We are launching a two-socket 2U rack server. It needs a CPU air shroud: a passive duct behind the fans that sends their air through two heat sinks, and a smaller share past three memory banks.

Positions are in mm: x across from a line on the main board, y back from the fan wall, z up from the board.

1. 20,000 a year, for this board only. It is a cheap item. The maker is a plastics fabricator that bends plastic only warm. Tools must be cheap enough to scrap when the board changes.
2. Heat: 135 W per CPU, 30 W in the centre memory bank, 15 W in each outer one. Air may warm by 15 K.
3. Heat sinks: 80 wide, 105 long, 72 high, centred on x = 41.5 and 192.5, fronts at y = 75. Enclose at least 90 of their length, with gaps of 5 or less at sides and top in normal running.
4. Memory: 33 high, y = 38 to 172, at x = -29 to -4, 88 to 146 and 238 to 263.
5. Fans blow between x = 25 and 285. Their wall has four upright 5 mm pegs reaching the lid, at y = 7, x = 66, 86, 180 and 263. It also has two slots, 3 wide, open above z = 38, at x = 19 and 292.
6. Lid at z = 77. Nothing behind y = 200.
7. Clear the board's parts: 6 high as far back as y = 55 (x = 0 to 90) and y = 35 (x = 90 to 155). Along x = 266, 8 high at y = 108 to 116, and 2 high at y = 48 to 62, 102 to 105 and 137 to 141.
8. A 7 mm cable lies on the board through (276, 17) and (283, 30).
9. Some builds run cables into the centre bank's front. The fitter must be able to open a way 40 wide and 25 high by hand.
10. Fan pressure is 40 Pa normally, 200 Pa at full speed. No side may move more than 2 mm.
11. Air at 60 °C; UL 94 V-0.
12. At most 100 g, as it rests on the board without fixings.
13. With the lid off, it lifts out and goes back without tools, under 20 N.

---

**What the air asks for**

1. The heat totals 330 W. At a 15 K rise, with air of 1.06 kg/m³ at 60 °C, that takes 330 / (1.06 × 1,005 × 15) = 0.021 m³/s, or 21 l/s. The CPUs need about 17 l/s of it, the centre bank 1.9 and each outer bank 0.9.
2. The loads are small. The closed part of the front is at most 10,000 mm², so full fan pressure pushes the shroud back with 10,000 mm² × 200 Pa = 2 N. Lift, leakage and soft walls matter more than strength.

**Two tall tunnels and three low roofs**

3. One wide box over everything would be simplest. But the room above the modules would be about 128 × 41 mm = 5,200 mm² with no fins in it, nearly the section of a whole tunnel, and the air would go there. So each heat sink gets its own tunnel, and each memory bank a low cover.
4. The tunnels are 82.4 mm wide inside, 1.2 mm off the fins on each side. The roof's underside is at z = 74.35, 2.35 mm above the fins, or at least 1.7 mm where a welded lap lies under it. At 8.4 l/s through 82.4 × 74.35 mm, the air arrives at 1.4 m/s. Both roofs run to the rear edge over their full width: a notch of 9 × 26 mm in a rear corner would open the space above the fins and leave only 75 mm of their length enclosed.
5. The covers' undersides are at about z = 36.7, 3.7 mm above the modules, so the memory's air stays among them.
6. The deck reaches forward over the whole fan row, from x = 20 to 292, and two slanting cheeks lead the air into the tunnels. A bridge joins the two roofs. A baffle under it shuts the space above the centre cover.
7. All rear ends are open. A tie across the bottom of a tunnel would catch the heat sink as the shroud is lowered.

**Film instead of a moulding**

8. The shroud has about 0.13 m² of surface. A moulding this wide needs a wall of about 1.5 mm, which would weigh 0.13 m² × 1.5 mm × 1.2 g/cm³ = 234 g, and its mould would serve one board only. A vacuum forming with 3° of draft spreads by 75 × tan 3° = 3.9 mm at the foot of each wall, so the gap there becomes 5.2 mm.
9. I choose black flame-retardant polycarbonate film, 0.5 mm thick in the centre wall and centre cover and 0.65 mm in the other four blanks. The shroud weighs 95 g. With 0.5 mm throughout it would weigh 79 g, but its outer sides would move too far at full fan pressure. At 0.75 mm throughout it would weigh 118 g.

**Six blanks that lie flat**

10. A single blank is impossible. The two inner walls are about 75 mm high each and would have to share the 68 mm between the roofs. On the right the roof widens towards the fans, so a wall and a cheek hung from it would overlap in the flat.
11. On the left the roof narrows towards the fans, so wall and cheek spread apart. They stay on the deck. The other blanks are the centre wall, the right wall and the three covers.
12. Each blank is cut in one stroke of a steel-rule die, a tool cheap enough to scrap. This asks for one gauge of film in each blank, straight folds, and notches wide enough to strip.
13. Folds are heat-set over a form at 0.5 mm inside radius. Bent cold, the outer face would stretch by 0.25 / 0.75 = 33% in the thin film and 0.325 / 0.825 = 39% in the thick, and the fold would spring back.
14. Flanges 11 or 12 mm wide are welded by ultrasound, film to film. That adds no tape or rivets.

**Standing, lifting and pushing back**

15. The lower edges of the walls, the leg and the skirts stand on the board and set the height.
16. The roof measures 0.033 m², so the shroud's 0.93 N is lifted at 0.93 / 0.033 = 28 Pa. It therefore floats up to the lid in normal running. I leave 2 mm there for folding error.
17. Four 6 mm holes go over the pegs and take the thrust. The film between hole and front edge is 4 mm wide: even if one peg takes all, 2 N / (2 × 4 × 0.65 mm²) = 0.4 MPa.
18. Each cheek ends square to the fan wall, with a tab 3 mm deep and 20 mm high that slides down the slot.

**Air and cables at board level**

19. The front of the centre bank stops 8 to 15 mm above the board, which leaves about 700 mm² for 1.9 l/s, or 2.7 m/s where no board parts stand in the way. The inner walls step up to 8 mm over the parts there.
20. A permanent cable window would add 40 × 23 = 920 mm² to that opening on every server. Instead the front carries five strips 10 mm wide, slit apart from below. Each hangs on a 3 mm neck, with break lines at z = 18 and 33. The upper one is at 6 + 25 + 2 = 33, for the board parts, the cables' way, and folding error with the torn necks. At z = 28 it would leave only 22 mm over those parts. Twisting one off takes about 35 MPa × 3 × 0.5² / 2 = 13 N·mm, or 1.3 N across the strip.
21. A vane on the left wall, 25 mm long at 30° to the fan wall, turns low air towards the left bank. More passes above it, under the cover.
22. The right cover's apron stops at z = 12, with a notch to z = 19 that makes up for the room the cable takes. The cable leaves through an opening 9 × 12 mm in the right cheek. The right skirt is notched over the board's parts.

**Making**

- Bought: the film on the roll, 0.5 and 0.65 mm thick, and nothing else.
- Cut six blanks, strip the waste, and fold each warm, outermost panels first. There are 24 folds in 22 strokes, as two pairs of top laps fold together.
- Index holes of 4 mm in the walls and laps take the pins of the welding jigs.

**Assembly**

1. Pin the left cover to the deck's left wall and weld the lap, then the cheek's foot.
2. Drop the centre cover between the centre wall's sides and weld both laps.
3. Pin the right cover to the right wall and weld both its laps.
4. Set both groups on a jig whose two blocks fix the tunnel widths and serve as anvils.
5. Lay the deck on pegs through its round holes and its two 14 × 6 mm roof windows. Weld the top laps and the bridge's lap from above.
6. Try the shroud in a chassis with the lid shut.

**Check against the brief**

- Volume and cost: not costed. At an estimated 35 s a stroke, folding takes 22 × 35 s = 13 minutes a shroud. At 20,000 a year that is about 4,300 hours, so the fabricator has to price folding, welding and dies before release.
- Cooling of CPUs and memory: to be tested. The centre bank is the main doubt, as board parts may block up to 6 mm of its inlet's height. If they fill its width, 700 - 6 × 70 = 280 mm² stay open, and 1.9 l/s would need about 0.53 × (1.9 / 0.28 / 0.6)² = 68 Pa, more than the 40 Pa there is. The strips' lower edge must then go up, unless the board's layout shows enough room between the parts.
- Heat sink length enclosed: met, 101 mm.
- Gaps at the fins: met at the sides, 2.4 mm if the shroud sits hard over, about 4 mm with folding error and bulge. Met under the roof, 4.35 mm with the shroud against the lid.
- Memory: met, 3.7 mm clear above and at least 1.5 mm at the sides with the shroud hard over.
- Fans, pegs and slots: met. The mouth spans the fan row, and the pegs have 0.5 mm of play all round.
- Lid and length: met, 75 mm high and 176 mm back.
- Board parts: met at nominal sizes, but with only 1 mm above the 2 mm parts, and 0.5 mm in front of two of them once the air has taken up the play at the pegs. Folding and welding error can use up that 0.5 mm, so the skirt's notches at y = 101 and 136 must start 1 mm further forward.
- Cable on the board: met, 9 × 12 mm.
- Hand-opened way: met. The shroud opens 50 × 33 mm, and where 6 mm board parts stand in it, 33 - 6 - 2 = 25 mm of height stay free, with the 2 mm for folding error and the torn necks. The way cannot be closed again.
- Movement at 40 Pa: to be tested; I estimate 0.4 mm at the left skirt and 0.2 mm at the left wall's rear corner.
- Movement at 200 Pa: to be tested. In 0.5 mm film I estimate 3.9 and 2.7 mm at these two places, which is too much. Film of 0.6 mm throughout would weigh 95 g and still leave the skirt at about 3.9 / 1.2³ = 2.3 mm. The right wall's rear corner is built like the left one, so the deck, the right wall and both outer covers are of 0.65 mm film, which brings the two places to about 3.9 / 1.3³ = 1.8 mm and 2.7 / 1.3³ = 1.2 mm. Both skirts and both outer walls have to be tried at 200 Pa, as 1.8 mm is an estimate close to the limit. Film 5% thinner would give 1.8 / 0.95³ = 2.1 mm, and film at 60 °C is softer still, so the skirts must be stiffened first, by ribs pressed in warm, as the mass limit leaves no room for more film.
- Heat and fire: heat is met by the film, which lasts at 120 °C. V-0 isn't shown yet, as a rating holds only down to its listed thickness: a black grade listed at 0.5 mm has to be named.
- Mass: met, 95 g at the film's nominal thickness. Film 5% thicker would use up the other 5 g, so the shroud is to be weighed in film from the thick end of its tolerance.
- Lifting out: no tool or latch; the force is to be tested.

Other trade-offs: once lifted, the walls leak under a 2 mm gap at the board. The eight index holes in the tunnel walls stay open, 100 mm² in all. If the right skirt's notches and the cable way are empty, I estimate that 30% of that bank's intake spills. The left cover's nose leaves about 700 mm² open, where some of that bank's air leaks out to the front.

design.py (build123d, millimetres) builds the pieces and their assembly, and ends with product, the parts list, where each made piece names the folder of its shop programs. Its other words: joins: how the copies of a body hold; order: each copy with the way it comes from, and how far; part_of: the larger machine; yearly: how many are made in a year; spec: the ratings, loads, sizes and flows of such a product; tools: tool points with their payload.

FILE: design.py
"""CPU air shroud for a two-socket 2U server: six blanks of film, folded and welded together."""

from itertools import pairwise
from math import cos, radians, sin, tan

from build123d import *


# Flame-retardant polycarbonate film. Panels are drawn on its middle, up to the sharp line of each fold.
MATERIAL, FILM = "PC V0", 0.65
THIN = 0.5  # the film of the centre wall and the centre cover
FOLD_R = 0.5  # inside; heat-set over a form in place of a scored crease, which no die here makes
CORNER_R = 0.8  # on the corners that no fold touches
RELIEF = 3  # beside a fold that ends at a corner
LAP = 12  # width of the welded flanges
INDEX_D, INDEX_YS = 4, (85, 165)  # index holes for the pins of the welding jigs

# Tunnels. x runs across from the left outer wall, y with the air from the fan wall, z up from the main board.
LENGTH, HEIGHT = 176, 75
TUNNEL_W, CENTRE_W = 83, 68
X1, X2, X3 = TUNNEL_W, TUNNEL_W + CENTRE_W, 2 * TUNNEL_W + CENTRE_W
DECK_Z = HEIGHT - FILM / 2
UNDER_DECK, LAP_Z = HEIGHT - FILM, DECK_Z - FILM
THIN_LAP_Z = UNDER_DECK - THIN / 2
STEP_Z, STEP_LEFT_Y = 8, 59  # the walls step up over the parts at the front of the board
STEP_RIGHT_Y = 39

# Deck
MOUTH_LEFT, MOUTH_RIGHT = 20, 292
FLARE_LEFT_Y, FLARE_RIGHT_Y, LEG_Y = 64, 73, 23
BRIDGE_LEFT_Y, BRIDGE_RIGHT_Y = 35, 17
HOLE_D, HOLE_Y, HOLE_XS = 6, 7, (66, 86, 180, 263)  # over the fan wall's pegs, which reach the lid and take the thrust
SLOT_L, SLOT_W, SLOT_Y, SLOT_XS = 14, 6, 68, (63, X2 + TUNNEL_W / 2)

# Cheeks. Each turns square to the fan wall, and ends in a tab that slides down a slot in it
TAB_L, TAB_LOW, TAB_HIGH = 3, 41, 61
EAR_X = 19  # where the left cheek turns
CHEEK_FOLD_FROM, CHEEK_FOLD_TO, CHEEK_TOP = 8, 51, 71
FOOT_W, FOOT_FROM, FOOT_BEVEL = 11, 5, 4
LEG_RETURN, CABLE_W, CABLE_Z = 7, 9, 12  # beside the leg, a cable's way from the apron's notch through the right cheek

# Vane on the left wall, behind the nose
VANE_L, VANE_ANGLE, VANE_LOW = 25, 30, 11
VANE_TOP = 27  # the gap above it feeds the left memory bank

# Memory covers, over JEDEC DIMMs of 133.35 x 31.25
COVER_W, COVER_Z, COVER_Y = 32, 37, 33
COVER_TOP, FOOT_Z = COVER_Z + FILM / 2, COVER_Z + FILM
NOSE_TIP, NOSE_L, NOSE_BAND_Z, NOSE_STEP = (15, 1), 54, 28, 35
TONGUE_FROM, TONGUE_TO, TONGUE_Z = 6, 28, 2
APRON_END_Y, APRON_Z, APRON_RELIEF_Z = 11, 12, 28
APRON_NOTCH_FROM, APRON_NOTCH_TO, APRON_NOTCH_Z = 36, 53, 19
SKIRT_YS = (64, 101, 106, 118, 136, 142)  # the right skirt steps over a header and low parts that fill its notches
SKIRT_ZS = (3, 0, 3, 10, 0, 3, 0)  # heights of its edge

# Front of the centre wall, with its break-off strips
FRONT_TOP, FRONT_STEP, FRONT_NOTCH_W, FRONT_NOTCH_Z = 43, 10, 4, 15
STRIPS, STRIP_W, STRIP_FROM, STRIP_LOW, BREAK_ZS = 5, 10, 12, 10, (18, 33)
NECK = 3  # each strip is slit free of its neighbours, and is twisted off at this neck on either break line
SLIT = 0.1  # the gape that a single cutting rule leaves, without a slug


def level(z):
    return Plane.XY.offset(z)


def side(x):
    return Plane.YZ.offset(x)


def upright(start, end):
    """An upright plane that runs from start to end, and its length."""
    way = Vector(end) - Vector(start)
    return Plane(start, way, way.cross(Vector(0, 0, 1))), way.length


def lying(plane, z):
    """The level plane at z with x along an upright plane, and y into the back of it."""
    return Plane(plane.origin + (0, 0, z), plane.x_dir, (0, 0, 1))


def crossing(plane, x):
    """Where an upright plane passes x, seen from above."""
    return x, plane.origin.Y + (x - plane.origin.X) * plane.x_dir.Y / plane.x_dir.X


def band(start, end, root, tip):
    """The outline of a plain flange, root first."""
    return (start, root), (end, root), (end, tip), (start, tip)


def tab(top, bottom):
    """An edge that stands against the fan wall, from the top down, with its tab."""
    return (0, top), (0, TAB_HIGH), (-TAB_L, TAB_HIGH), (-TAB_L, TAB_LOW), (0, TAB_LOW), (0, bottom)


def index(across, ys=INDEX_YS):
    """The index holes of a panel that runs with the air."""
    return [(y, across) for y in ys]


COVER_INDEX = index(COVER_Z - LAP / 2)  # through each wall and the lap of its cover; they set the cover's height
LEFT_CHEEK, _ = upright((0, FLARE_LEFT_Y), (MOUTH_LEFT, 0))
RIGHT_CHEEK, RIGHT_CHEEK_L = upright((X3, FLARE_RIGHT_Y), (MOUTH_RIGHT, LEG_Y))
CURTAIN = (COVER_W + FILM) / RIGHT_CHEEK.x_dir.X  # from the skirt on, the right cheek reaches down to the board
FRONT, FRONT_L = upright((X1, BRIDGE_LEFT_Y), (X2, BRIDGE_RIGHT_Y))


class Panel:
    """A flat face of a blank. It is folded from the panel `on` along the first edge of its outline."""

    def __init__(self, plane, *outline, on=None, holes=()):
        self.plane, self.parent, self.holes, self.folds = plane, on, holes, []
        self.points = [plane.from_local_coords(point) for point in outline]

    def edge(self, i):
        """The edge that ends at point i."""
        return Edge.make_line(self.points[i - 1], self.points[i])

    def inward(self, i):
        across = self.plane.z_dir.cross(self.edge(i) % 0)
        return across if Face(Wire.make_polygon(self.points)).is_inside(self.edge(i) @ 0.5 + across * 0.1) else -across

    def set_back(self, i, distance):
        """Moves an edge inward, to where its fold begins."""
        inward = self.inward(i)
        for end, neighbour in ((i - 1, i - 2), (i, (i + 1) % len(self.points))):
            way = self.points[neighbour] - self.points[end]
            self.points[end] += way * (distance / way.dot(inward))
        self.folds.append(i)


def folded(*panels, gauge=FILM):
    """The panels as one piece of film, with round corners and round folds."""
    radius, folds = FOLD_R + gauge / 2, []
    for panel in panels[1:]:
        parent = panel.parent
        i = min(range(len(parent.points)), key=lambda k: parent.edge(k).distance_to(panel.edge(1) @ 0.5))
        angle = 180 - parent.inward(i).get_angle(panel.inward(1))
        parent.set_back(i, radius * tan(radians(angle / 2)))
        panel.set_back(1, radius * tan(radians(angle / 2)))
        folds.append((parent, i, panel, angle))
    with BuildPart() as film:
        for panel in panels:
            with BuildSketch(panel.plane) as face:
                Polygon(*[panel.plane.to_local_coords(point) for point in panel.points], align=None)
                lines = [panel.plane.to_local_coords(panel.edge(i)) for i in panel.folds]
                fillet([v for v in face.vertices() if all(v.distance_to(line) > 0.01 for line in lines)], CORNER_R)
                if panel.holes:
                    with Locations(panel.holes):
                        Circle(INDEX_D / 2, mode=Mode.SUBTRACT)
            extrude(amount=gauge / 2, both=True)
        for parent, i, panel, angle in folds:
            inside = parent.plane.z_dir * (1 if parent.plane.z_dir.dot(panel.inward(1)) > 0 else -1)
            section = Plane(parent.points[i], inside.cross(parent.inward(i)), -parent.inward(i))
            ends = (parent.points[i - 1], parent.points[i], *panel.points[:2])
            _, start, end, _ = sorted(section.to_local_coords(point).X for point in ends)
            with BuildSketch(section), Locations((start, 0)):
                Rectangle(end - start, gauge, align=(Align.MIN, Align.CENTER))
            revolve(axis=Axis(section.origin + inside * radius, section.x_dir), revolution_arc=angle)
    return film.part


def make_deck():
    """Both roofs and the bridge, with the left wall and the left cheek."""
    wall_y, cheek_l = FLARE_LEFT_Y + FILM, EAR_X / LEFT_CHEEK.x_dir.X
    _, ear_y = crossing(LEFT_CHEEK, EAR_X)
    vane_plane, _ = upright((0, COVER_Y), (cos(radians(VANE_ANGLE)), COVER_Y - sin(radians(VANE_ANGLE))))
    with BuildPart() as deck:
        roof = Panel(level(DECK_Z), (MOUTH_LEFT, 0), (MOUTH_RIGHT, 0), (MOUTH_RIGHT, LEG_Y), (X3, FLARE_RIGHT_Y),
                     (X3, LENGTH), (X2, LENGTH), (X2, BRIDGE_RIGHT_Y),
                     (X1, BRIDGE_LEFT_Y), (X1, LENGTH), (0, LENGTH), (0, FLARE_LEFT_Y))
        wall = Panel(side(0), (wall_y, DECK_Z), (LENGTH, DECK_Z), (LENGTH, 0), (STEP_LEFT_Y, 0), (STEP_LEFT_Y, VANE_LOW),
                     (COVER_Y, VANE_LOW), (COVER_Y, VANE_TOP), (wall_y, VANE_TOP), on=roof, holes=COVER_INDEX)
        vane = Panel(vane_plane, (0, VANE_LOW), (0, VANE_TOP), (VANE_L, VANE_TOP), (VANE_L, VANE_LOW), on=wall)
        cheek = Panel(LEFT_CHEEK, (CHEEK_FOLD_FROM, DECK_Z), (CHEEK_FOLD_TO, DECK_Z), (CHEEK_FOLD_TO, CHEEK_TOP),
                      (cheek_l, CHEEK_TOP), (cheek_l, FOOT_Z), (0, FOOT_Z), (0, DECK_Z - RELIEF),
                      (CHEEK_FOLD_FROM, DECK_Z - RELIEF), on=roof)
        ear = Panel(side(EAR_X), (ear_y, FOOT_Z + FILM), (ear_y, CHEEK_TOP), *tab(CHEEK_TOP, FOOT_Z + FILM), on=cheek)
        foot = Panel(lying(LEFT_CHEEK, FOOT_Z), (FOOT_FROM, 0), (cheek_l - FILM, 0), (cheek_l - FILM, -RELIEF),
                     (cheek_l - FOOT_W + RELIEF, -FOOT_W), (FOOT_FROM + FOOT_BEVEL, -FOOT_W),
                     (FOOT_FROM, FOOT_BEVEL - FOOT_W), on=cheek)
        add(folded(roof, wall, vane, cheek, ear, foot))
        with BuildSketch(level(DECK_Z)):
            with Locations([(x, HOLE_Y) for x in HOLE_XS]):
                Circle(HOLE_D / 2)
            with Locations([(x, SLOT_Y) for x in SLOT_XS]):
                RectangleRounded(SLOT_L, SLOT_W, CORNER_R)
        extrude(amount=FILM, both=True, mode=Mode.SUBTRACT)
    return deck.part


def make_centre_wall():
    """The inner walls of both tunnels, wrapped round the front of the centre memory bank."""
    notch, width = FRONT_L - FRONT_NOTCH_W, STRIPS * STRIP_W
    with BuildPart() as wall:
        front = Panel(FRONT, (0, STEP_Z), (FRONT_STEP, STEP_Z), (FRONT_STEP, STRIP_LOW), (notch, STRIP_LOW),
                      (notch, FRONT_NOTCH_Z), (FRONT_L, FRONT_NOTCH_Z), (FRONT_L, FRONT_TOP), (0, FRONT_TOP))
        left, right = [Panel(side(x), (y, STEP_Z), (y, THIN_LAP_Z), (LENGTH, THIN_LAP_Z), (LENGTH, 0), (step, 0), (step, STEP_Z),
                             on=front, holes=COVER_INDEX)
                       for x, y, step in ((X1, BRIDGE_LEFT_Y, STEP_LEFT_Y), (X2, BRIDGE_RIGHT_Y, STEP_RIGHT_Y))]
        left_lap = Panel(lying(side(X1), THIN_LAP_Z), *band(BRIDGE_LEFT_Y + RELIEF, LENGTH, 0, LAP), on=left, holes=index(LAP / 2))
        right_lap = Panel(lying(side(X2), THIN_LAP_Z), *band(BRIDGE_RIGHT_Y + RELIEF, LENGTH, 0, -LAP), on=right,
                          holes=index(-LAP / 2))
        add(folded(front, left, right, left_lap, right_lap, gauge=THIN))
        with BuildSketch(FRONT), Locations((STRIP_FROM + width / 2, 0)):
            with GridLocations(STRIP_W, 0, STRIPS + 1, 1):
                Rectangle(SLIT, max(BREAK_ZS), align=(Align.CENTER, Align.MIN))
                with Locations([(0, z) for z in BREAK_ZS]):
                    Rectangle(STRIP_W - NECK, SLIT)
            Rectangle(width + SLIT, FRONT_TOP, align=(Align.CENTER, Align.MIN), mode=Mode.INTERSECT)
        extrude(amount=FILM, both=True, mode=Mode.SUBTRACT)
    return wall.part


def make_right_wall():
    """The right tunnel's outer wall, the right cheek and the leg at the end of the mouth."""
    turn = RIGHT_CHEEK_L - LEG_RETURN
    with BuildPart() as part:
        wall = Panel(side(X3), (COVER_Y, 0), (LENGTH, 0), (LENGTH, LAP_Z), (FLARE_RIGHT_Y + RELIEF, LAP_Z),
                     (FLARE_RIGHT_Y, LAP_Z - RELIEF), (FLARE_RIGHT_Y, COVER_TOP - RELIEF), (COVER_Y, COVER_TOP - RELIEF),
                     holes=COVER_INDEX)
        cheek = Panel(RIGHT_CHEEK, (0, COVER_TOP), (0, LAP_Z - RELIEF), (RELIEF, LAP_Z), (RIGHT_CHEEK_L, LAP_Z),
                      (RIGHT_CHEEK_L, 0), (turn, 0), (turn, CABLE_Z), (turn - CABLE_W, CABLE_Z), (turn - CABLE_W, 0),
                      (CURTAIN, 0), (CURTAIN, COVER_TOP), on=wall)
        leg = Panel(side(MOUTH_RIGHT), (LEG_Y, 0), (LEG_Y, UNDER_DECK), *tab(UNDER_DECK, 0), on=cheek)
        wall_lap = Panel(lying(side(X3), LAP_Z), *band(FLARE_RIGHT_Y + RELIEF, LENGTH, 0, LAP), on=wall, holes=index(LAP / 2))
        cheek_lap = Panel(lying(RIGHT_CHEEK, LAP_Z), *band(RELIEF, RIGHT_CHEEK_L - RELIEF, 0, -LAP), on=cheek)
        add(folded(wall, cheek, leg, wall_lap, cheek_lap))
    return part.part


def cover_lap(roof, x, start):
    """The lap that hangs from a cover's roof along a tunnel wall."""
    return Panel(side(x), *band(start + RELIEF, LENGTH, COVER_Z, COVER_Z - LAP), on=roof, holes=COVER_INDEX)


def make_left_cover():
    """The roof over the left memory bank, with its skirt and stepped nose."""
    nose_plane, _ = upright((-COVER_W, COVER_Y), NOSE_TIP)
    with BuildPart() as cover:
        roof = Panel(level(COVER_Z), (-COVER_W, LENGTH), (-COVER_W, COVER_Y), NOSE_TIP, (EAR_X, NOSE_TIP[1]),
                     crossing(LEFT_CHEEK, EAR_X), (-FILM, FLARE_LEFT_Y), (-FILM, LENGTH))
        skirt = Panel(side(-COVER_W), *band(COVER_Y, LENGTH, COVER_Z, 0), on=roof)
        nose = Panel(nose_plane, (FILM, COVER_Z), (NOSE_L, COVER_Z), (NOSE_L, NOSE_BAND_Z), (NOSE_STEP, NOSE_BAND_Z),
                     (NOSE_STEP, STEP_Z), (TONGUE_TO, STEP_Z), (TONGUE_TO, TONGUE_Z), (TONGUE_FROM, TONGUE_Z),
                     (TONGUE_FROM, STEP_Z), (FILM, STEP_Z), on=roof)
        add(folded(roof, skirt, nose, cover_lap(roof, -FILM, FLARE_LEFT_Y)))
    return cover.part


def make_centre_cover():
    """The roof over the centre memory bank, and the baffle that shuts the room between it and the bridge."""
    left, right, baffle_plane = X1 + THIN, X2 - THIN, FRONT.offset(-THIN)
    span = THIN, FRONT_L - 2 * THIN
    with BuildPart() as cover:
        roof = Panel(level(COVER_Z), crossing(baffle_plane, left), crossing(baffle_plane, right), (right, LENGTH), (left, LENGTH))
        baffle = Panel(baffle_plane, *band(*span, COVER_Z, THIN_LAP_Z), on=roof)
        bridge_lap = Panel(lying(baffle_plane, THIN_LAP_Z), *band(*span, 0, -LAP), on=baffle)
        add(folded(roof, cover_lap(roof, left, BRIDGE_LEFT_Y), cover_lap(roof, right, BRIDGE_RIGHT_Y), baffle, bridge_lap,
                   gauge=THIN))
    return cover.part


def make_right_cover():
    """The roof over the right memory bank, which widens into the mouth, with its skirt and notched apron."""
    inner, outer, tip = X3 + FILM, X3 + COVER_W, MOUTH_RIGHT - 2 * FILM
    apron_plane, apron_l = upright((inner, COVER_Y), (tip, APRON_END_Y))
    apron_end, lap_plane = apron_l - 2 * FILM, RIGHT_CHEEK.offset(FILM)
    lap_start, lap_end = CURTAIN + 2 * RELIEF, RIGHT_CHEEK_L - RELIEF
    _, skirt_y = crossing(lap_plane, outer - FILM)
    steps = [(y, z) for span, z in zip(pairwise((skirt_y, *SKIRT_YS, LENGTH)), SKIRT_ZS) for y in span]
    with BuildPart() as cover:
        roof = Panel(level(COVER_Z), (inner, LENGTH), (inner, COVER_Y), (tip, APRON_END_Y), crossing(lap_plane, tip),
                     crossing(lap_plane, outer), (outer, LENGTH))
        skirt = Panel(side(outer), (LENGTH, COVER_Z), (skirt_y, COVER_Z), *steps, on=roof)
        apron = Panel(apron_plane, (RELIEF, COVER_Z), (apron_end, COVER_Z), (apron_end, APRON_Z),
                      (APRON_NOTCH_TO, APRON_Z), (APRON_NOTCH_TO, APRON_NOTCH_Z), (APRON_NOTCH_FROM, APRON_NOTCH_Z),
                      (APRON_NOTCH_FROM, APRON_Z), (FILM, APRON_Z), (FILM, APRON_RELIEF_Z), (RELIEF, APRON_RELIEF_Z), on=roof)
        cheek_lap = Panel(lap_plane, (lap_start, COVER_Z), (lap_end, COVER_Z), (lap_end, COVER_Z - LAP),
                          (lap_start + LAP, COVER_Z - LAP), on=roof)
        add(folded(roof, skirt, apron, cover_lap(roof, inner, COVER_Y), cheek_lap))
    return cover.part


if __name__ == "__main__":
    assembly = Compound(children=[
        Location() * make_deck(),  # Deck-1
        Location() * make_centre_wall(),  # Centre wall-1
        Location() * make_right_wall(),  # Right wall-1
        Location() * make_left_cover(),  # Left cover-1
        Location() * make_centre_cover(),  # Centre cover-1
        Location() * make_right_cover(),  # Right cover-1
    ])

product = {
    "name": "Server CPU air shroud",
    "yearly": 20000,
    "part_of": "two-socket 2U rack server",
    "pieces": {name: {"folder": name.lower().replace(" ", "_"), "material": MATERIAL, "finish": "black plastic"}
               for name in ("Deck", "Centre wall", "Right wall", "Left cover", "Centre cover", "Right cover")},
    # The laps go together dry, and are welded by ultrasound from end to end; the anvil's knurl directs the energy
    "joins": [["Centre wall-1", "Deck-1", "weld"], ["Right wall-1", "Deck-1", "weld"],
              ["Left cover-1", "Deck-1", "weld"], ["Centre cover-1", "Deck-1", "weld"],
              ["Centre cover-1", "Centre wall-1", "weld"], ["Right cover-1", "Right wall-1", "weld"]],
    # Each cover is welded to its wall first, on an anvil whose two pins pass through the index holes of both.
    # A jig with a block for each tunnel then takes the walls, with sprung pins in the index holes of their top laps,
    # and the deck, on pegs through its holes and slots. The blocks are the anvils, and set the tunnels' width.
    "order": [{"put": ["Deck-1"]},
              {"put": ["Left cover-1"], "from": [-1, 0, 0], "travel": COVER_W + MOUTH_LEFT},
              {"group": "centre", "steps": [{"put": ["Centre wall-1"]},
                                            {"put": ["Centre cover-1"], "from": [0, 0, 1], "travel": HEIGHT}]},
              {"group": "right", "steps": [{"put": ["Right wall-1"]},
                                           {"put": ["Right cover-1"], "from": [0, 0, -1], "travel": HEIGHT}]},
              *[{"put": [group], "from": [0, 0, -1], "travel": HEIGHT + LAP} for group in ("@centre", "@right")]],
    # It stands on the main board, and the server's lid keeps it down: it has no latch, and no face to a slot standard.
    # The watts are the heat of the CPUs and memory under it, and the air is driven by the server's fans.
    "spec": {"size": [COVER_W + MOUTH_RIGHT + FILM, LENGTH + TAB_L, HEIGHT], "grams": 95,
             "swap": {"pull": [0, 0, 1], "grip": "Deck-1", "tools": False},
             "air": {"in": [0, -1, 0], "watts": 330, "rise": 15, "m_s": 2}},
}
